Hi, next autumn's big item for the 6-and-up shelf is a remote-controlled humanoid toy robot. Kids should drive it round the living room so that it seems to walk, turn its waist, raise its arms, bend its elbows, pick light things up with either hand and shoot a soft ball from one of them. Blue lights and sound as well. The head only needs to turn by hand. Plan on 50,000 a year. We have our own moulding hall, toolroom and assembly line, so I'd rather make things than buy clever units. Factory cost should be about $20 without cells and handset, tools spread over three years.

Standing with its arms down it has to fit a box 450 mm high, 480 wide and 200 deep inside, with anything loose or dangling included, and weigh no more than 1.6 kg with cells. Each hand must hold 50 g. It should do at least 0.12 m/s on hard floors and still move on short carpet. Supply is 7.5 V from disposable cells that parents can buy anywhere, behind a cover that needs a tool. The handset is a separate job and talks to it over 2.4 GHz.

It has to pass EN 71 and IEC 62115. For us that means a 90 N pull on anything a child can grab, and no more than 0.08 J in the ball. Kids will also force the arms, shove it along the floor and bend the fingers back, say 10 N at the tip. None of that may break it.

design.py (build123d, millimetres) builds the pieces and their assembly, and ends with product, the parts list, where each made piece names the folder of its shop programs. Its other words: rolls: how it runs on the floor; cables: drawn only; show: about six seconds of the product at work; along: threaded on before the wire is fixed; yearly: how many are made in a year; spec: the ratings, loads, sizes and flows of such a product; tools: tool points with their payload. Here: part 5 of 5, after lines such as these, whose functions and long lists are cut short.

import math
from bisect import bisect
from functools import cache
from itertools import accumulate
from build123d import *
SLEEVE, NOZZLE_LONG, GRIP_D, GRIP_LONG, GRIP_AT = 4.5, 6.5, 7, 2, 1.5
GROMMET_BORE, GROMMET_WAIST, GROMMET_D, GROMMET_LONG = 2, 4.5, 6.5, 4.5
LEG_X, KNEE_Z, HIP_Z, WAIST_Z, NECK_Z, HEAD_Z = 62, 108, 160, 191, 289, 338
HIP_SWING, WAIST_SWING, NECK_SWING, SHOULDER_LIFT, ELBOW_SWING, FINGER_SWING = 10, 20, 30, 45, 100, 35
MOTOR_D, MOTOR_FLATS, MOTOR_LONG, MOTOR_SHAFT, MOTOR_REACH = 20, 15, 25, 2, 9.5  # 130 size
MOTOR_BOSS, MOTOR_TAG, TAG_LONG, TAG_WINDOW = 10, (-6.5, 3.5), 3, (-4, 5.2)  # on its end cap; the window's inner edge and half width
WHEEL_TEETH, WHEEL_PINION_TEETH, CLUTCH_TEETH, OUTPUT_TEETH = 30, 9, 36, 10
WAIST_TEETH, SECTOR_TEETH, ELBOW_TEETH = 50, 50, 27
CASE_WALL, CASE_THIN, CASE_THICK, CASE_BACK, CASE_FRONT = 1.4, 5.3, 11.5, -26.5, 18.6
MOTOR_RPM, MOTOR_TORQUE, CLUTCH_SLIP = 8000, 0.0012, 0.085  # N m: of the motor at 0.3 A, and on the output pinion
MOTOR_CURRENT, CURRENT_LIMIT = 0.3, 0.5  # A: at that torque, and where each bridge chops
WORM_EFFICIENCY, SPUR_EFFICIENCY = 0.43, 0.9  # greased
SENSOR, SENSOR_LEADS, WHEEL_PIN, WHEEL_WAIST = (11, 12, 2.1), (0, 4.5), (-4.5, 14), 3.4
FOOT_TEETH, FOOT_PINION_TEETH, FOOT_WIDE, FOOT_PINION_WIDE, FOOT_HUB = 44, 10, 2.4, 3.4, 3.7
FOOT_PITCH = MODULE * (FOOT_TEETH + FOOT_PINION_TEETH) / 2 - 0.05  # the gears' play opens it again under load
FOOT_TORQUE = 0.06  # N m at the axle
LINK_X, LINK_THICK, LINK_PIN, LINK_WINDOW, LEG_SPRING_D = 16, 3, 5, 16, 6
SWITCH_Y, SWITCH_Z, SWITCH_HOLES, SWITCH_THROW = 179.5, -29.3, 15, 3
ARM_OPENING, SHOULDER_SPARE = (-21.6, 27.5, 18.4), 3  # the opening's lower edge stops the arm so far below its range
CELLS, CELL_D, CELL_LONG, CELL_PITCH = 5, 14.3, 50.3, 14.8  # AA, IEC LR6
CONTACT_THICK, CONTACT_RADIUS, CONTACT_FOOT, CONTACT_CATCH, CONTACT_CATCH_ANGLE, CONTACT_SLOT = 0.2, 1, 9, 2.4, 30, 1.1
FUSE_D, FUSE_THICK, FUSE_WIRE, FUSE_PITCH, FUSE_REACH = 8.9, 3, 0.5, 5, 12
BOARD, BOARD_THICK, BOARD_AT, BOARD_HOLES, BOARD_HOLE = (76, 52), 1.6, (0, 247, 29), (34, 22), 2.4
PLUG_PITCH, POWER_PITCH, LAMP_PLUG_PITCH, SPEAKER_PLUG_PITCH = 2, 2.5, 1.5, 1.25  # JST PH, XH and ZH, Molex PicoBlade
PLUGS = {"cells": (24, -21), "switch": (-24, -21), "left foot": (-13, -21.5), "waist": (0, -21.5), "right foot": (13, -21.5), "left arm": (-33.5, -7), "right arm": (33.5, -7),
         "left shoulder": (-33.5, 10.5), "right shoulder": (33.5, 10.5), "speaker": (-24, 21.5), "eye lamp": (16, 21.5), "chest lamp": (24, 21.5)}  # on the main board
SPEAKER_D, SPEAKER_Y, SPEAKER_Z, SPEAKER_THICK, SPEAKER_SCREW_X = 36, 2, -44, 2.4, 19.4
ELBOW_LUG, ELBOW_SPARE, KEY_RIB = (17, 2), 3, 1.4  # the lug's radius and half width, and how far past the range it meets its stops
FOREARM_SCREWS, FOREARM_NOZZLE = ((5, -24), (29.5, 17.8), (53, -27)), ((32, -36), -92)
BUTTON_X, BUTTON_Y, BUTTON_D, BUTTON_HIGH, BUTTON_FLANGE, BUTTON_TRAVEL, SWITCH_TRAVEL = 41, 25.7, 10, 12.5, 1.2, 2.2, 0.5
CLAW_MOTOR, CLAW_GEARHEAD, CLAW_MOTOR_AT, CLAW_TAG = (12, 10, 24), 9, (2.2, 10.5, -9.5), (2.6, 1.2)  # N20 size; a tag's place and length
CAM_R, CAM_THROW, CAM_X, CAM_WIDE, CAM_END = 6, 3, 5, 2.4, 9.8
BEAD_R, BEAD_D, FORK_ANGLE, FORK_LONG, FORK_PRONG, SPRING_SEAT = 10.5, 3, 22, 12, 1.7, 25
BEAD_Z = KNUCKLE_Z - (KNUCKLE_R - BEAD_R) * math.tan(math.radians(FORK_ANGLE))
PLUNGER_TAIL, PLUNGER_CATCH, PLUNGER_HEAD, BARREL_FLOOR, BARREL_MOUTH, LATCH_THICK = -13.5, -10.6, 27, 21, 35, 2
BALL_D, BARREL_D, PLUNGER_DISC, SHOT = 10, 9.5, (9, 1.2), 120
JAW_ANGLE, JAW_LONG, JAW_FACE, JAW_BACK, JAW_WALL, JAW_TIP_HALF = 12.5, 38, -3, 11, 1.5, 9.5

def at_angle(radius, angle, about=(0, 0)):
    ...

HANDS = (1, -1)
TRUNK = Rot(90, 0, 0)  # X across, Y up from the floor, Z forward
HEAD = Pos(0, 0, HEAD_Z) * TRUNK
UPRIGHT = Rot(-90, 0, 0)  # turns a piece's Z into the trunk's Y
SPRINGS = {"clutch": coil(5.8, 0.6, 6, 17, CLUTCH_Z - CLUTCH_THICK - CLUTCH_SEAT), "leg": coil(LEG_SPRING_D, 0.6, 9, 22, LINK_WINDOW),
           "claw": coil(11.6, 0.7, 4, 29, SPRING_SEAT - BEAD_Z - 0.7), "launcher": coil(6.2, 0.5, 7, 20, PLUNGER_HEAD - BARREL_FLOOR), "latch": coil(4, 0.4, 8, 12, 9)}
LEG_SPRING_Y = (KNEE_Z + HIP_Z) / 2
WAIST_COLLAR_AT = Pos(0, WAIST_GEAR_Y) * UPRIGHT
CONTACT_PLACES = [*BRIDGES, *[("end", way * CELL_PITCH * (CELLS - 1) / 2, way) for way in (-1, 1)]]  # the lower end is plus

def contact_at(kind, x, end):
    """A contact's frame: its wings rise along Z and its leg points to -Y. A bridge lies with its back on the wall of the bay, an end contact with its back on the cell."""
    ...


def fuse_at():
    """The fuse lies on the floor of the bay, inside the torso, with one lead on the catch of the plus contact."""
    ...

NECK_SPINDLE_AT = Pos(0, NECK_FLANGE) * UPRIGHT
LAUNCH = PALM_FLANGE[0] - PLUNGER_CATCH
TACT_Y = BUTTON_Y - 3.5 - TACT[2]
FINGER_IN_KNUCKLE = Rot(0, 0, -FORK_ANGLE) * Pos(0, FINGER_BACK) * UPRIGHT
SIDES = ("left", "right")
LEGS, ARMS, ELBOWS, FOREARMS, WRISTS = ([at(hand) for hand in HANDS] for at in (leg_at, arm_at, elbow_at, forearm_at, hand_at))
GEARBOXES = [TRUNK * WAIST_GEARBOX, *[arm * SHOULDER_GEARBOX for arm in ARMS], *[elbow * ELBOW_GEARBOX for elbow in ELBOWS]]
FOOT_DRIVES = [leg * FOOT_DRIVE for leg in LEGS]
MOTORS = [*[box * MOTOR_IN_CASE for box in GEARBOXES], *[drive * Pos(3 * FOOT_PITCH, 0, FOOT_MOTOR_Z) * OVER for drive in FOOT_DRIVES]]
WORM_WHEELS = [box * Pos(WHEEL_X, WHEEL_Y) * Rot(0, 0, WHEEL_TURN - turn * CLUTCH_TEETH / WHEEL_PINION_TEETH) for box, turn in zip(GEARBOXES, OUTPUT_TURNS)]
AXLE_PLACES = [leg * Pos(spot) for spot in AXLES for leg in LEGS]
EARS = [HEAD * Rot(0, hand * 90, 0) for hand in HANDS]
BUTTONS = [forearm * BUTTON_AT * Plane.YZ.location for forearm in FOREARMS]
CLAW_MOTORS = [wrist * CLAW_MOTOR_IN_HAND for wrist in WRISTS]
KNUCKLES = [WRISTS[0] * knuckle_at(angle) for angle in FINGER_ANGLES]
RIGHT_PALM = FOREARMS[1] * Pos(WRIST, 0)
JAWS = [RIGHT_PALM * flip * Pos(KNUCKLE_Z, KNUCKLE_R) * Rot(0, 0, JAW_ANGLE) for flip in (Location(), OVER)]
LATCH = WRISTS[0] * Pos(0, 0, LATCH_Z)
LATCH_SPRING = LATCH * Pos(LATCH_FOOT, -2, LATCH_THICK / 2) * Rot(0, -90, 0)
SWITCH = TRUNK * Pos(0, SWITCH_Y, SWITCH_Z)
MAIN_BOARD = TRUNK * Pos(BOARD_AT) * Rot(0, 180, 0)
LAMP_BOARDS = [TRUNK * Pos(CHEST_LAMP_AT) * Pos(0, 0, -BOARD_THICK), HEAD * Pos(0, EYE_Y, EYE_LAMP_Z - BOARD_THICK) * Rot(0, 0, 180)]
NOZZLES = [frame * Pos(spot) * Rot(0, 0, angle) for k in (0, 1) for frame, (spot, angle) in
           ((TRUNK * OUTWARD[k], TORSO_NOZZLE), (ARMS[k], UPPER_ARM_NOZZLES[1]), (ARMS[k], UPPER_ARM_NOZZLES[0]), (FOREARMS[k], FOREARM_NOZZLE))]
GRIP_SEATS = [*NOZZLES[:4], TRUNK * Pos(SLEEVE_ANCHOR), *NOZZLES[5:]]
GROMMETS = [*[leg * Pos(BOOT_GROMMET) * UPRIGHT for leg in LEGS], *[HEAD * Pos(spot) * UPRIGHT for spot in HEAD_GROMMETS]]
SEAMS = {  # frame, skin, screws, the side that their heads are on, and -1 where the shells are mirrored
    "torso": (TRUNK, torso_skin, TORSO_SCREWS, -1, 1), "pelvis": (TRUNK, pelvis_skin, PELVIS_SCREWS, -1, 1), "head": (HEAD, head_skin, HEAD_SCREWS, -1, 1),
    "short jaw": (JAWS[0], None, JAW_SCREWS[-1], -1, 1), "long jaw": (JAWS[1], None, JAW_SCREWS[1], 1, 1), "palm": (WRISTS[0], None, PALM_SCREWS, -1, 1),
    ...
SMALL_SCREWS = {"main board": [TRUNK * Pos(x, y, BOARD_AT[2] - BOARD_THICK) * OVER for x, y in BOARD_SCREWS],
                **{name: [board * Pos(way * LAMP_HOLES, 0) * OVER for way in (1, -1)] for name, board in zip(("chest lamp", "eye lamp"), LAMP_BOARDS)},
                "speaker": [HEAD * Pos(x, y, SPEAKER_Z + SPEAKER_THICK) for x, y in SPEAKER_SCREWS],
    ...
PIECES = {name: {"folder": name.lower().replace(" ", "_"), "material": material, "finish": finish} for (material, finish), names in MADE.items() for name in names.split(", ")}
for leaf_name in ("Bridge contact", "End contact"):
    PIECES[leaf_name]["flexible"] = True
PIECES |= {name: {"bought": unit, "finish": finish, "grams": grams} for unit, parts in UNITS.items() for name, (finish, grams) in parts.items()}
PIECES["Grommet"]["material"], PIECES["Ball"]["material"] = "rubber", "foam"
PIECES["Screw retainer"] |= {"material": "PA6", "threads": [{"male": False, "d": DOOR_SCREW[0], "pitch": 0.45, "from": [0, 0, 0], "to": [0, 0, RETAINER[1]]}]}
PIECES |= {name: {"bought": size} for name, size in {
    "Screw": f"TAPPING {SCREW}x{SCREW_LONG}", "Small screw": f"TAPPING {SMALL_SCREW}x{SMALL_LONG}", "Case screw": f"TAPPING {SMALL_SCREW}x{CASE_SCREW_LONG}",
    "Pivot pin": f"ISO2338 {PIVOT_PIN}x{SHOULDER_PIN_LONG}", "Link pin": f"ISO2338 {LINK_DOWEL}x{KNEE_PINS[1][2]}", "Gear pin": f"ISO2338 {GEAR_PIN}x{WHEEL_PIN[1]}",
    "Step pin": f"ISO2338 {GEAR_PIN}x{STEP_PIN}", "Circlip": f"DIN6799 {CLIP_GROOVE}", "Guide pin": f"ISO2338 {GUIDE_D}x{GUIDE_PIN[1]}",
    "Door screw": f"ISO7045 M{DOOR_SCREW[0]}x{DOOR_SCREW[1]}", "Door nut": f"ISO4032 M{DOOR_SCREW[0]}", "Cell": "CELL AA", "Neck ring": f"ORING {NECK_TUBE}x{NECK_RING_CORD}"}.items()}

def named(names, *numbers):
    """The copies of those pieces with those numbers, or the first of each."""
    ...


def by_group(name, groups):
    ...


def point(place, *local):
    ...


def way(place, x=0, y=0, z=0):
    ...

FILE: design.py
def product_of_robot():
    screws, small = by_group("Screw", {name: spec[2] for name, spec in SEAMS.items()}), by_group("Small screw", SMALL_SCREWS)
    bodies, joins, joints, couples, loops, followers, stops, springs, drives, groups = {"pelvis": []}, [], [], [], [], [], [], [], [], []

    def joint(name, on, moves, parts, place, axis=(0, 0, 1), kind="hinge", **more):
        bodies[moves] = parts
        joints.append({"name": name, "type": kind, "on": on, "moves": moves, "at": point(place), "axis": way(place, *axis), **more})

    def join(how, first, *others):
        joins.extend([first, other, how] for other in others)

    def couple(follows, drive, ratio, *between):
        couples.append({"follows": follows, "drive": drive, "ratio": ratio, "between": list(between)})

    def stop(name, at, *between):
        stops.append({"joint": name, "at": at, "between": list(between)})

    def coil_between(copy, first, second, place, name, **more):
        springs.append({"copy": copy, "from": [first, point(place)], "to": [second, point(place, 0, 0, SPRINGS[name]["fitted_length"])], **more})

    def put(parts, place=None, x=0, y=0, z=0, travel=150):
        step = {"put": [parts] if isinstance(parts, str) else parts}
        return step if place is None else step | {"from": way(place, x, y, z), "travel": travel}

    def one_by_one(parts, *how, **more):
        return [put(part, *how, **more) for part in parts]

    def group(name, *steps):
        groups.append({"group": name, "steps": list(steps)})
        return "@" + name

    def gearbox(k, name, carrier, driven, ratio):
        """The k-th joint gearbox: it lies in the carrier and drives the joint of that name. The peak is where its clutch slips."""
        box, (pinion, clutch, clip, wheel, worm, rotor, motor) = GEARBOXES[k - 1], named("Output pinion, Clutch gear, Circlip, Worm wheel, Worm, Motor rotor, Motor", k)
        case_screws = named("Case screw", 2 * k - 1, 2 * k)
        bodies[carrier] += [*named("Gearbox top, Gearbox bottom, Gear pin, Position sensor", k), motor, *case_screws]
        joint(f"{name} pinion", carrier, f"{name} pinion", [pinion, clutch, clip, *named("Clutch spring, Sensor rotor", k)], box)
        joint(f"{name} worm wheel", carrier, f"{name} worm wheel", [wheel], WORM_WHEELS[k - 1])
        joint(f"{name} rotor", carrier, f"{name} rotor", [rotor, worm], MOTORS[k - 1])
        couple(f"{name} pinion", name, ratio, pinion, driven)
        couple(f"{name} worm wheel", f"{name} pinion", -CLUTCH_TEETH / WHEEL_PINION_TEETH, wheel, clutch)
        couple(f"{name} rotor", f"{name} worm wheel", -WHEEL_TEETH, worm, wheel)
        join("snap", pinion, clip)
        join("press", rotor, worm)
        last, inner = abs(ratio) * SPUR_EFFICIENCY, WHEEL_TEETH * CLUTCH_TEETH / WHEEL_PINION_TEETH
        drives.append({"joint": name, "by": [motor, rotor], "rated": round(MOTOR_TORQUE * inner * WORM_EFFICIENCY * SPUR_EFFICIENCY * last, 2),
                       "peak": round(CLUTCH_SLIP * last, 2), "speed": round(6 * MOTOR_RPM / inner / abs(ratio))})
        wormed = group(f"{name} motor", put([motor, rotor]), put(worm, box, x=1, travel=20))
        return group(f"{name} gearbox", put(f"Gearbox top-{k}"), *one_by_one([pinion, clutch, f"Gear pin-{k}", wheel, f"Clutch spring-{k}"], box, z=-1, travel=45), put(clip, box, x=-1, travel=20),
                     *one_by_one([named("Position sensor, Sensor rotor", k), wormed, f"Gearbox bottom-{k}", case_screws], box, z=-1, travel=45))

    def leg(k, side, hand):
        frame, drive, title = LEGS[k - 1], FOOT_DRIVES[k - 1], side.capitalize()
        thigh_outer, thigh_inner, boot_outer, boot_inner = named(f"{title} thigh outer, {title} thigh inner, {title} boot outer, {title} boot inner")
        bracket, link, leg_spring, link_pin, oval_cover, ankle, sole, case, lid, pinion, axle_gear, axle, grommet = named(
            "Hip bracket, Leg link, Leg spring, Link pin, Thigh oval, Ankle disc, Sole, Foot case, Foot lid, Motor pinion, Axle gear, Axle, Grommet", k)
        (motor, rotor), (knee_pin, toe_axle), pair = named("Motor, Motor rotor", 5 + k), named("Pivot pin, Axle", 2 + k), (2 * k - 1, 2 * k)
        (first, second), pins, wheels, tyres, rollers = (named(name, *pair) for name in ("Step gear", "Step pin", "Wheel", "Tyre", "Roller"))
        outer_trim, inner_trim = named("Boot trim left, Boot trim right", k)[::hand]
        thigh, boot, inward = f"{side} thigh", f"{side} boot", {"z": -hand}
        joint(f"{side} hip", "pelvis", thigh, [thigh_outer, thigh_inner, oval_cover, leg_spring, *screws[thigh], *small[f"{side} oval"]], frame * Pos(0, HIP_Z), range=[-HIP_SWING, HIP_SWING])
        joint(f"{side} knee", thigh, boot, [boot_outer, boot_inner, outer_trim, inner_trim, ankle, sole, case, lid, motor, knee_pin, link_pin, grommet, *pins, *screws[boot], *small[f"{side} foot drive"]],
              frame * Pos(0, KNEE_Z))
        joint(f"{side} link", "pelvis", f"{side} link", [link], frame * Pos(LINK_X, HIP_Z))
        loops.append({"between": [f"{side} link", boot], "at": point(frame, LINK_X, KNEE_Z, 0), "axis": way(frame, z=1)})
        coil_between(leg_spring, thigh, f"{side} link", frame * Pos(LINK_X, LEG_SPRING_Y - LINK_WINDOW / 2) * UPRIGHT, "leg", window=True)
        for end in (-HIP_SWING, HIP_SWING):
            stop(f"{side} hip", end, thigh_outer, link_pin)
        joint(f"{side} wheels", boot, f"{side} wheels", [axle, axle_gear, *wheels, *tyres], drive)
        joint(f"{side} rollers", boot, f"{side} rollers", [toe_axle, *rollers], AXLE_PLACES[k + 1])
        driver, driver_gear = f"{side} wheels", axle_gear
        for n, (name, parts) in enumerate((("second gear", [second]), ("first gear", [first]), ("foot rotor", [pinion, rotor])), 1):
            joint(f"{side} {name}", boot, f"{side} {name}", parts, drive * Pos(n * FOOT_PITCH, 0))
            couple(f"{side} {name}", driver, -FOOT_TEETH / FOOT_PINION_TEETH, parts[0], driver_gear)
            driver, driver_gear = f"{side} {name}", parts[0]
        drives.append({"joint": f"{side} wheels", "by": [motor, rotor], "rated": FOOT_TORQUE, "peak": round(FOOT_TORQUE * CURRENT_LIMIT / MOTOR_CURRENT, 3), "speed": 560})
        join("press", rotor, pinion)
        join("press", axle, axle_gear, *wheels)
        join("press", toe_axle, *rollers)
        for wheel, tyre in zip(wheels, tyres):
            join("press", wheel, tyre)  # the tyre is stretched on
        join("glue", boot_outer, outer_trim, ankle)
        join("glue", boot_inner, inner_trim)
        shod = [group(f"{side} wheel {n}", put(wheel), put(tyre, frame, z=-up, travel=20)) for n, wheel, tyre, up in zip((1, 2), wheels, tyres, (1, -1))]
        geared = group(f"{side} foot motor", put([motor, rotor]), put(pinion, frame, z=-1, travel=20))
        shaft = group(f"{side} axle", put(axle), put(axle_gear, frame, z=-1, travel=45))
        foot_drive = group(f"{side} foot drive", put(case), *one_by_one([shaft, pins, second, first, geared, lid, small[f"{side} foot drive"], shod[0]], frame, z=1, travel=90), put(shod[1], frame, z=-1))
        toe = group(f"{side} toe axle", put(toe_axle), put(rollers[0], frame, z=1, travel=30), put(rollers[1], frame, z=-1, travel=30))
        sprung = group(f"{side} link", put(link), put(leg_spring, frame, z=hand, travel=20))
        upper = group(thigh, put(thigh_inner), *one_by_one([bracket, sprung, thigh_outer, oval_cover, small[f"{side} oval"]], frame, z=hand, travel=80), put(screws[thigh], frame, **inward))
        return group(f"{side} leg", put(boot_outer), *one_by_one([[foot_drive, toe, sole], grommet, upper, [knee_pin, link_pin], boot_inner, screws[boot], inner_trim], frame, **inward),
                     *one_by_one([outer_trim, ankle], frame, z=hand, travel=40))

    def claw(k, side, forearm, tray):
        """Gives the motor with its cam, and the slider with its spring."""
        wrist, (motor, shaft, cam, slider, claw_spring) = WRISTS[k - 1], named("Claw motor, Claw motor shaft, Claw cam, Claw slider, Claw spring", k)
        bodies[forearm] += [motor, f"Wrist ring-{k}"]
        joint(f"{side} claw", forearm, f"{side} cam", [shaft, cam], CLAW_MOTORS[k - 1], (0, 0, -1), range=[0, 180])
        for end in (0, 180):
            stop(f"{side} claw", end, cam, tray)
        joint(f"{side} slider", forearm, f"{side} slider", [slider, claw_spring], wrist, kind="slide", range=[0, 2 * CAM_THROW])
        followers.append({"joint": f"{side} slider", "between": [slider, cam], "toward": -1})
        coil_between(claw_spring, f"{side} slider", forearm, wrist * Pos(0, 0, BEAD_Z + 0.7), "claw")
        join("press", shaft, cam)
        join("press", slider, claw_spring)
        drives.append({"joint": f"{side} claw", "by": [motor, shaft], "rated": 0.05, "peak": 0.1, "speed": 600})  # the peak is that at the bridge's current limit
        return (group(f"{side} claw motor", put([motor, shaft]), put(cam, CLAW_MOTORS[k - 1], z=1, travel=15)),
                group(f"{side} slider", put(slider), put(claw_spring, wrist, z=1, travel=20)))

    def finger(name, side, parts, knuckle):
        joint(name, f"{side} forearm", name, parts, knuckle, range=[0, FINGER_SWING])
        # The bead slides in the fork, so the finger's angle is not quite in proportion to the slider's travel
        couple(name, f"{side} slider", FINGER_SWING / (2 * CAM_THROW), parts[0], f"Claw slider-{SIDES.index(side) + 1}")

    def left_hand(slider):
        forearm, wrist = "left forearm", WRISTS[0]
        bodies[forearm] += [*named("Left palm, Left palm base, Guide tube, Launcher spring, Latch spring"), *named("Finger pin", 1, 2, 3), *screws["palm"]]
        steps = []
        for n, knuckle in enumerate(KNUCKLES, 1):
            bone, insert, pin = named("Finger, Finger insert, Finger pin", n)
            finger(f"finger {n}", "left", [bone, insert], knuckle)
            join("glue", bone, insert)
            join("press", "Left palm-1", pin)
            steps += [put(group(f"finger {n}", put(bone), put(insert, knuckle * FINGER_IN_KNUCKLE, z=1, travel=15)), knuckle, *at_angle(1, 90 - FORK_ANGLE), travel=40), put(pin, knuckle, z=1, travel=40)]
        joint("launch button", forearm, "launch button", ["Button-1"], BUTTONS[0], (0, 0, -1), "slide", range=[0, BUTTON_TRAVEL])
        joint("latch", forearm, "latch", ["Latch-1"], LATCH, (-1, 0, 0), "slide", range=[0, BUTTON_TRAVEL])
        followers.append({"joint": "latch", "between": ["Latch-1", "Button-1"], "toward": -1})
        joint("launcher", forearm, "plunger", ["Plunger-1", "Circlip-6"], wrist, kind="slide", range=[0, LAUNCH], after={"launch button": BUTTON_TRAVEL})
        stop("launcher", LAUNCH, "Circlip-6", "Left palm base-1")
        joint("shot", "plunger", "ball", ["Ball-1"], wrist, kind="slide", range=[0, SHOT], after={"left claw": 180}, comes_out=True, holds_by=named("Ball, Left palm"))
        join("snap", "Plunger-1", "Circlip-6")
        coil_between("Launcher spring-1", forearm, "plunger", wrist * Pos(0, 0, BARREL_FLOOR), "launcher")
        coil_between("Latch spring-1", "latch", forearm, LATCH_SPRING, "latch")
        return group("left hand", put("Left palm-1"), *one_by_one(["Launcher spring-1", "Plunger-1", "Ball-1"], wrist, z=1, travel=60), *one_by_one(["Guide tube-1", slider], wrist, z=-1, travel=60),
                     *steps, *one_by_one(["Left palm base-1", screws["palm"], "Wrist ring-1"], wrist, z=-1, travel=50), put("Circlip-6", wrist, x=-1, travel=30))

    def right_hand(slider):
        forearm, wrist, jaws = "right forearm", WRISTS[1], []
        bodies[forearm] += [*named("Right palm", 1, 2), *named("Guide pin, Grip switch")]
        for n, (size, frame, back) in enumerate(zip(("short", "long"), JAWS, (-1, 1)), 1):
            (front_half, back_half), pad = named(f"{size.capitalize()} jaw front, {size.capitalize()} jaw back"), f"Jaw pad-{n}"
            finger(f"{size} jaw", "right", [front_half, back_half, pad, *screws[f"{size} jaw"]], frame * Rot(0, 0, -JAW_ANGLE))
            join("glue", pad, front_half)
            jaws.append(group(f"{size} jaw", put(front_half), *one_by_one([back_half, screws[f"{size} jaw"]], frame, z=back, travel=30), put(pad, frame, y=1, travel=15)))
        joint("grip button", forearm, "grip button", ["Button-2"], BUTTONS[1], (0, 0, -1), "slide", range=[0, SWITCH_TRAVEL])
        joint("grip switch", forearm, "grip switch", ["Grip switch stem-1"], BUTTONS[1], (0, 0, -1), "slide", range=[0, SWITCH_TRAVEL])
        followers.append({"joint": "grip switch", "between": ["Grip switch stem-1", "Button-2"], "toward": -1})
        # One gripper lays the slider on its pin into the palm while the other holds the spring short; then the spring keeps it there, and the jaws go in singly
        guided = group("guided slider", put(slider), put("Guide pin-1", wrist, z=1, travel=50))
        return group("right hand", put("Right palm-1"), *one_by_one([guided, *jaws, "Right palm-2"], RIGHT_PALM, z=-1, travel=50), put("Wrist ring-2", wrist, z=-1, travel=40))

    def arm(k, side, hand):
        frame, elbow, barrel, upper, forearm = ARMS[k - 1], ELBOWS[k - 1], FOREARMS[k - 1], f"{side} upper arm", f"{side} forearm"
        cover, base, sector, spindle_gear, screwed, plain, button = named("Upper arm cover, Upper arm base, Shoulder sector, Elbow spindle, Elbow collar screwed, Elbow collar plain, Button", k)
        _, *arm_grips, forearm_grip = named("Cord grip", *range(4 * k - 3, 4 * k + 1))
        lid, tray = named(f"{side.capitalize()} forearm front, {side.capitalize()} forearm back")[::hand]
        joint(f"{side} shoulder", "torso", upper, [cover, base, sector, spindle_gear, *arm_grips, *screws[f"{side} arm"]], frame, range=[0, SHOULDER_LIFT])
        joint(f"{side} elbow", upper, forearm, [lid, tray, screwed, plain, forearm_grip, *screws[forearm], *screws[f"{side} elbow"], *small[f"{side} collar"]],
              elbow, (-hand, 0, 0), range=[0, ELBOW_SWING])
        stop(f"{side} shoulder", -SHOULDER_SPARE, cover, ("Torso back-1", "Torso front-1")[hand > 0])
        stop(f"{side} elbow", -ELBOW_SPARE, spindle_gear, (lid, tray)[hand > 0])
        stop(f"{side} elbow", ELBOW_SWING + ELBOW_SPARE, spindle_gear, (tray, lid)[hand > 0])
        join("glue", plain, tray)
        join("glue", cover, base)  # the upper arm has no screw near the elbow; it is changed whole, with its sector, spindle and sleeves
        shoulder_drive = gearbox(1 + k, f"{side} shoulder", "torso", sector, SECTOR_TEETH / OUTPUT_TEETH)
        elbow_drive = gearbox(3 + k, f"{side} elbow", forearm, spindle_gear, hand * ELBOW_TEETH / OUTPUT_TEETH)
        claw_drive, slider = claw(k, side, forearm, tray)
        fittings = [claw_drive, *([left_hand(slider), group("latch", put("Latch-1"), put("Latch spring-1", LATCH, x=-1, travel=15))] if hand > 0 else
                                  [right_hand(slider), named("Grip switch, Grip switch stem")]), button]
        biceps = group(upper, put(base), *one_by_one([sector, spindle_gear, arm_grips, cover, screws[f"{side} arm"]], frame, z=1, travel=60))
        # One gripper holds the upper arm and the other the gearbox, meshed on its timing mark; both lower them into the forearm, whose bearings and cradle keep the mesh
        meshed_elbow = group(f"{side} elbow", put(biceps), put(elbow_drive, elbow, y=1, travel=30))
        return shoulder_drive, group(f"{side} arm", put(tray), *one_by_one([meshed_elbow, *fittings, forearm_grip, lid, screws[f"{side} elbow"], screwed, small[f"{side} collar"]], barrel, z=-1),
                                     put(screws[forearm], barrel, z=hand), put(plain, barrel, z=1))

    front, back = {"place": TRUNK, "z": 1}, {"place": TRUNK, "z": -1}
    caps, contacts, cells = named("Left cap front, Right cap front, Left cap back, Right cap back"), [*named("Bridge contact", *range(1, CELLS)), *named("End contact", 1, 2)], named("Cell", *range(1, CELLS + 1))
    grips, grommets = named("Cord grip", 1, 5), named("Grommet", 3, 4)
    joint("power", "pelvis", "switch knob", ["Switch knob-1"], SWITCH, (-1, 0, 0), "slide", range=[0, SWITCH_THROW], holds_by=named("Power switch, Switch knob"))
    joint("waist", "pelvis", "torso", [*named("Torso front, Torso back, Waist collar, Waist band front, Waist band back, Front collar trim, Back collar trim, Badge, Light strip, Battery door, "
                                              "Door screw, Screw retainer, Door nut, Fuse, Main board, Lamp board, Neck ring"), *caps, *contacts, *cells, *named("Pivot pin", 1, 2), *grips, *screws["torso"], *screws["caps"],
                                       *small["main board"], *small["chest lamp"]], TRUNK * WAIST_COLLAR_AT, range=[-WAIST_SWING, WAIST_SWING])
    joint("neck", "torso", "head", [*named("Head front, Head back, Neck spindle, Visor, Eye lens, Crest, Speaker"), *named("Ear pod, Ear ring", 1, 2), "Lamp board-2", *grommets,
                                    *screws["head"], *small["eye lamp"], *small["speaker"]], TRUNK * NECK_SPINDLE_AT, range=[-NECK_SWING, NECK_SWING], holds_by=named("Neck ring, Neck spindle"))
    for end in (-NECK_SWING, NECK_SWING):
        stop("neck", end, "Neck spindle-1", "Torso back-1")
    join("glue", "Buckle-1", "Pelvis front-1", "Buckle inlay-1")
    join("glue", "Torso front-1", *named("Waist band front, Front collar trim, Badge, Light strip"), *caps[:2])
    join("glue", "Torso back-1", *named("Waist band back, Back collar trim"), *caps[2:])
    join("snap", "Torso back-1", *contacts)
    join("solder", "End contact-1", "Fuse-1")
    join("press", "Torso back-1", "Door nut-1")
    join("glue", "Head front-1", "Visor-1", "Crest-1", *named("Ear pod", 1, 2))
    join("glue", "Visor-1", "Eye lens-1")
    for k in (1, 2):
        join("glue", *named("Ear pod, Ear ring", k))

    waist_drive = gearbox(1, "waist", "pelvis", "Waist collar-1", -WAIST_TEETH / OUTPUT_TEETH)
    legs = [leg(k, side, hand) for k, side, hand in zip((1, 2), SIDES, HANDS)]
    (left_drive, left_arm), (right_drive, right_arm) = [arm(k, side, hand) for k, side, hand in zip((1, 2), SIDES, HANDS)]
    seat = group("pelvis back", put("Pelvis back-1"), *one_by_one([named("Power switch, Switch knob"), small["switch"]], **front))
    chest = group("chest", put("Torso front-1"), *one_by_one(["Light strip-1", "Lamp board-1", small["chest lamp"], "Main board-1", small["main board"]], **back))
    shoulders = group("torso back", put("Torso back-1"), *[{"put": [leaf], "path": [[0, 0, -0.8 * end], [0, 40, 0]]} for leaf, (_, _, end) in zip(contacts, CONTACT_PLACES)],
                      *one_by_one(["Fuse-1", "Door nut-1"], **front))
    neck = group("neck", put("Neck spindle-1"), put("Neck ring-1", TRUNK, y=1, travel=20))
    skull = group("head back", put("Head back-1"), *one_by_one(["Speaker-1", small["speaker"]], **front))
    head = group("head", put("Head front-1"), put("Visor-1", **front), *one_by_one(["Eye lens-1", "Lamp board-2", small["eye lamp"], neck, grommets, skull, screws["head"]], **back), put("Crest-1", TRUNK, y=1, travel=40),
                 *[put(part, ear, z=1, travel=40) for k, ear in enumerate(EARS, 1) for part in named("Ear pod, Ear ring", k)])
    # The fronts of pelvis and torso lie face down in one nest, and the main board's sockets stay open until the last shell goes on: waist drive, arms, head and legs are plugged in
    # as they are laid, their leads through the waist collar; then the switch in the pelvis's back, and last the cells' lead in the torso's back
    order = [*groups, put("Pelvis front-1"), *one_by_one([waist_drive, chest, left_drive], **back, travel=250), {"put": [left_arm], "path": [[0, 22, 0], [120, 0, 0]]},
             *one_by_one([right_arm, right_drive, named("Pivot pin", 1, 2), head, "Waist collar-1", grips, *legs, seat, screws["pelvis"], shoulders, screws["torso"]], **back, travel=250),
             *one_by_one([*caps[:2], "Front collar trim-1", "Badge-1", "Waist band front-1", "Buckle-1", "Buckle inlay-1"], **front),
             *one_by_one([*caps[2:], screws["caps"], "Back collar trim-1", "Waist band back-1", *cells, "Screw retainer-1"], **back),
             {"put": ["Battery door-1"], "path": [[0, 4.2, -2.5], [0, 40, 0]]}, put("Door screw-1", **back)]
    return {"bodies": bodies, "joins": joins, "joints": joints, "couples": couples, "loops": loops, "followers": followers, "stops": stops, "springs": springs, "drives": drives, "order": order}


def on(body, *spots):
    return [(body, spot, None) for spot in spots]


def at_end(body, place, spot=(0, 0, 0), heading=None):
    return [(body, point(place, *spot), heading and way(place, *heading))]


def cable(d, finish, *runs):
    """A cable through the stations of those runs; where a station names no direction, it takes the mean of the chords beside it."""
    stations = [station for run in runs for station in run]
    chords = [(Vector(b[1]) - Vector(a[1])).normalized() for a, b in zip(stations, stations[1:])]
    means = [[round(v, 4) for v in (a + b).normalized()] for a, b in zip(chords[:1] + chords, chords + chords[-1:])]
    return {"d": d, "finish": finish, "through": [[body, list(spot), heading or mean] for (body, spot, heading), mean in zip(stations, means)]}


def pair(d, *runs, row=(1, 0, 0), pitch=PLUG_PITCH, tags=None):
    """A red and a black lead side by side, together d across; at their ends they part to the pitch of a plug, or at the last to two tags that lie so far from their middle."""
    middle, aside, steps = cable(d, None, *runs)["through"], Vector(row), []
    for k, (_, _, heading) in enumerate(middle):
        aside = (aside - Vector(heading) * aside.dot(Vector(heading))).normalized()
        steps.append(aside * (d / 4 if 0 < k < len(middle) - 1 else pitch / 2))
    if tags:
        steps[-1] = Vector(tags) * math.copysign(1, aside.dot(Vector(tags)))
    return [{"d": d / 2, "finish": finish, "through": [[body, [round(v, 2) for v in Vector(spot) + step * sign], heading] for (body, spot, heading), step in zip(middle, steps)]}
            for sign, finish in ((1, "red plastic"), (-1, "black plastic"))]

def wiring():
    """The way of every lead under the covers; the black sleeves run outside the arms."""
    red, black, ribbon, into, out_of = "red plastic", "black plastic", "yellow plastic", (0, 0, 1), (0, 0, -1)

    def plug(name, aside=0, up=0):
        return at_end("torso", MAIN_BOARD, (PLUGS[name][0] + aside, PLUGS[name][1] + up, BOARD_THICK), into)

    def split(k, along, aside):
        """Where a lead leaves the sleeve in the forearm."""
        return at_end(f"{SIDES[k]} forearm", FOREARMS[k], (FOREARM_NOZZLE[0][0] + along, FOREARM_NOZZLE[0][1] + 3.5, aside), (0, 1, 0))

    def motor_leads(body, k, *runs, **more):
        return pair(2, *runs, at_end(body, MOTORS[k], (MOTOR_TAG[0], 0, 0.3 - MOTOR_LONG - TAG_LONG)), tags=way(MOTORS[k], y=MOTOR_TAG[1]), **more)

    def sensor(body, k):
        return at_end(body, GEARBOXES[k], (*SENSOR_LEADS, CASE_WALL - CASE_THICK), into)

    def lamp(body, k):
        return at_end(body, LAMP_BOARDS[k], (0, 5, -3), (0, -1, 0))

    def grommet(body, k, up):
        return [station for z in (-up, up) for station in at_end(body, GROMMETS[k], (0, 0, z * GROMMET_LONG / 2), (0, 0, up))]

    def tab(k, heading):
        return [("torso", point(TRUNK * contact_at(*CONTACT_PLACES[k]), 0, -CONTACT_FOOT - 2, 0.6), way(TRUNK, *heading))]

    def through(body, place, outward):
        """Both ends of a nozzle's bore."""
        return [station for x in (-2, NOZZLE_LONG)[::outward] for station in at_end(body, place, (x, 0, 0), (outward, 0, 0))]

    cables = [
        cable(1.4, red, plug("cells", -POWER_PITCH / 2), on("torso", (-24, 2, 226)), at_end("torso", TRUNK * fuse_at(), (3.6, FUSE_PITCH, 0.2), out_of)),
        cable(1.4, black, plug("cells", POWER_PITCH / 2), on("torso", (-24, 0, 232), (0, 18, 250), (27, 17, 268)), tab(5, out_of)),
        *pair(2.8, plug("switch"), on("torso", (20, -6, 222), (5, 4, 204)), on("pelvis", (4, 6, 176), (2, 12, 169)), at_end("pelvis", SWITCH, (0, -1, 6)), pitch=POWER_PITCH),
        *motor_leads("pelvis", 0, plug("waist", -3), on("torso", (1, -10, 209), (0, 7, 188)), on("pelvis", (-2, 13, 152), (26, 6, 145))),
        cable(1.8, ribbon, plug("waist", 2), on("torso", (-2, -6, 212), (-4, 7, 186)), on("pelvis", (-2, 11, 164), (2, -6, 138)), sensor("pelvis", 0)),
        *pair(2, plug("speaker"), on("torso", (8, -4, 278)), on("head", (5, -1, 292)), grommet("head", 2, 1), on("head", (2, 12, 330)), at_end("head", HEAD, (0, SPEAKER_Y, SPEAKER_Z + 6), out_of), pitch=SPEAKER_PLUG_PITCH),
        *pair(2, plug("eye lamp"), on("torso", (-10, -3, 278)), on("head", (-5, 0, 292)), grommet("head", 3, 1), on("head", (-3, -14, 320)), lamp("head", 1), pitch=LAMP_PLUG_PITCH),
        *pair(2, plug("chest lamp"), on("torso", (-22, -14, 270), (-13, -15, 277), (-5, -25, 279), (0, -35, 272)), lamp("torso", 0), pitch=LAMP_PLUG_PITCH)]
    ways = {  # left, right
        "shoulder motor": ([(40, -13, 261)], [(-40, -8, 261)]),
        "shoulder sensor": ([(59, -9, 259), (75, -27, 271)], [(-40, -8, 257), (-64, 5, 263), (-75, 28, 272)]),
        "foot": ([[(8, -10, 210), (1, 5, 190)], [(-1, 8, 164), (15, 1, 149), (36, -1, 161)], [(62, -2, 157), (64, -3, 128)], [(72, -3, 74), (95, 3, 62)]],
                 [[(-8, -10, 212), (-2, 3, 192)], [(-2, 7, 169), (-18, 2, 155), (-44, -2, 161)], [(-63, -1, 154), (-66, -2, 124)], [(-52, -5, 76), (-31, 0, 66)]]),
        "sleeve": ([(37, -8, 233)], [(-38, -13, 236), (-39, -2, 218)]),
        "inner loop": ([(61, -4, 200), (69, -31, 171), (82, -27, 155), (97, -4, 155), (102, 12, 190), (105, 3, 219)], [(-66, -1, 200), (-83, -2, 198), (-99, -1, 212)]),
        "outer loop": ([(167, -4, 281), (196, -17, 255), (213, -21, 212), (197, -9, 176)], [(-167, -4, 280), (-198, -17, 255), (-216, -21, 212), (-198, -9, 176)]),
        "across": ([(126, -3, 259)], [(-126, 3, 259)]),
        "elbow motor": ([(146, 11, 203), (135, 16, 200)], [(-162, -21, 214), (-157, -34, 215)])}
    slack = through("torso", GRIP_SEATS[4], 1) + on("torso", (10, 2, 217), (17, 5, 239), (3, 8, 257), (-21, 8, 256))
    for k, (side, hand) in enumerate(zip(SIDES, HANDS)):
        upper, forearm, way_of = f"{side} upper arm", f"{side} forearm", {name: both[k] for name, both in ways.items()}
        torso_out, arm_in, arm_out, forearm_in = map(through, ("torso", upper, upper, forearm), NOZZLES[4 * k:], (1, -1, 1, -1))
        sag, loop, row = way_of["inner loop"], way_of["outer loop"], way(FOREARMS[k], x=1)
        cables += [
            *motor_leads("torso", 1 + k, plug(f"{side} shoulder", up=3), on("torso", *way_of["shoulder motor"]), row=(0, 0, 1)),
            cable(1.8, ribbon, plug(f"{side} shoulder", up=-2), on("torso", *way_of["shoulder sensor"]), sensor("torso", 1 + k)),
            *motor_leads(f"{side} boot", 5 + k, plug(f"{side} foot"), *[on(body, *spots) for body, spots in zip(("torso", "pelvis", f"{side} thigh"), way_of["foot"])],
                         grommet(f"{side} boot", k, -1), on(f"{side} boot", *way_of["foot"][-1])),
            cable(SLEEVE, "black rubber", plug(f"{side} arm"), on("torso", *way_of["sleeve"]), *[slack] * k, torso_out, on("torso", *sag[:-1]), on(upper, sag[-1]), arm_in),
            cable(3, ribbon, arm_in[1:], on(upper, *way_of["across"]), arm_out[:1]),
            cable(SLEEVE, "black rubber", arm_out, on(upper, *loop[:2]), on(forearm, *loop[2:]), forearm_in),
            *motor_leads(forearm, 3 + k, split(k, -0.4, 1.4), on(forearm, *way_of["elbow motor"]), row=row),
            cable(1.8, ribbon, split(k, -1.3, 0), on(forearm, (hand * 157, -7, 191)), sensor(forearm, 3 + k)),
            *pair(2, split(k, 1.2, 1.2), at_end(forearm, CLAW_MOTORS[k], (14, -4.5, -24.8)), *[at_end(forearm, CLAW_MOTORS[k], (x, 0, -CLAW_MOTOR[2] - 0.6), (-1, 0, 0)) for x in (6, 0.6)],
                  row=way(FOREARMS[k], z=1), tags=way(CLAW_MOTORS[k], y=CLAW_TAG[0]))]
    return [*cables, *pair(1.6, split(1, 1.2, -0.8), on(forearm, (-137, -12, 187), (-123, -17, 194)), at_end(forearm, BUTTONS[1], (1.5, 1.5, TACT_Y - 0.7)), row=row)]


product = {
    "name": "Remote-controlled humanoid toy robot",
    "yearly": 50000,
    "pieces": PIECES,
    **product_of_robot(),
    # Supply: 5 x AA, 7.5 V -> resettable fuse (2.5 A), soldered to the plus contact -> red lead -> main board -> pair to the power switch (3 A) and back -> AO3401 against reversed cells
    # -> motor rail; the black lead returns to the cells. The power switch is the stop: it cuts every rail.
    # Motor rail, 7.5 V 2.3 A: five DRV8847 (2.7 to 18 V, 0.7 A a bridge), a bridge for each motor; its shunt limits the current to 0.5 A, so a stalled 130 motor takes 1.4 W of the 1.8 W that it bears.
    # The controller reads the cells' voltage and pulses the motors to 6 V. It runs four at once at most (2 A), started 50 ms apart, and stops them when the signal is lost,
    # when a joint's sensor stands still for 2 s, or when a foot's shunt shows the limit for 2 s.
    # Logic rail, 3.3 V 0.3 A from an SPX2920, which holds it down to 3.7 V: STM32F030C8, XN297 radio, W25Q32 sound memory, PAM8302 amplifier and the sensors. The aerial, 31 mm of wire on the board, is left out
    # Cells and switch: AWG 22 in JST XH plugs (3 A). All others AWG 28: drives in JST PH (2 A), lamps in JST ZH and the speaker in Molex PicoBlade (1 A), so that no lead fits where it does harm.
    # Motors, sensors, switches, speaker, fuse and minus contact are soldered to their leads.
    # Waist and shoulder motors: a red and black pair each; their position sensors: three cores each, to an analogue input. Foot motors: a pair each, through waist and hip.
    # Elbow motor, elbow sensor, claw motor and (right) grip switch: seven or eight cores in the arm's black PVC sleeve. Each sleeve and each sensor's lead is drawn as one cable
    # The right arm's sleeve slides in the torso's nozzle, and has a loop of slack between that and its anchor. Speaker: a pair through the neck, from the amplifier. Eye and chest lamp boards: a pair each, switched by a 2N7002.
    # The worms lock waist, shoulders and elbows, so there are no brakes. A claw's half turn takes 0.3 s; it is driven for 0.5 s, forward to open and back to shut, and so always ends on a stop.
    "cables": wiring(),
    "rolls": {"along": [0, -1, 0], "wheels": [["left wheels", "Tyre-1"], ["right wheels", "Tyre-3"], ["left rollers", "Roller-1"], ["right rollers", "Roller-3"]]},
    "tools": [{"on": "Left palm-1", "at": point(WRISTS[0], 0, 0, 50), "payload_kg": 0.05}, {"on": "Right palm-1", "at": point(WRISTS[1], 0, 0, 55), "payload_kg": 0.05}],
    "show": [{"light": True, "seconds": 0.3},
             {"move": {"roll": 60, "left hip": 8, "right hip": -8, "waist": 12}, "seconds": 0.8},
             {"move": {"roll": 120, "left hip": -8, "right hip": 8, "waist": -12}, "seconds": 0.8},
             {"move": {"left hip": 0, "right hip": 0, "right shoulder": 15, "right elbow": 60, "right claw": 180, "neck": -20}, "seconds": 1},
             {"move": {"right claw": 0}, "seconds": 0.5},
             {"move": {"right shoulder": 40, "waist": 15, "neck": 15, "left shoulder": 40, "left elbow": 70}, "seconds": 1.2},
             {"move": {"left claw": 180, "right shoulder": 0, "right elbow": 0}, "seconds": 0.9},
             {"move": {"launch button": BUTTON_TRAVEL}, "seconds": 0.2}, {"move": {"launcher": LAUNCH}, "seconds": 0.1}, {"move": {"shot": SHOT}, "seconds": 0.4, "steady": True}],
    "spec": {"size": [360, 170, 400], "grams": 1400, "volts": 7.5},
}
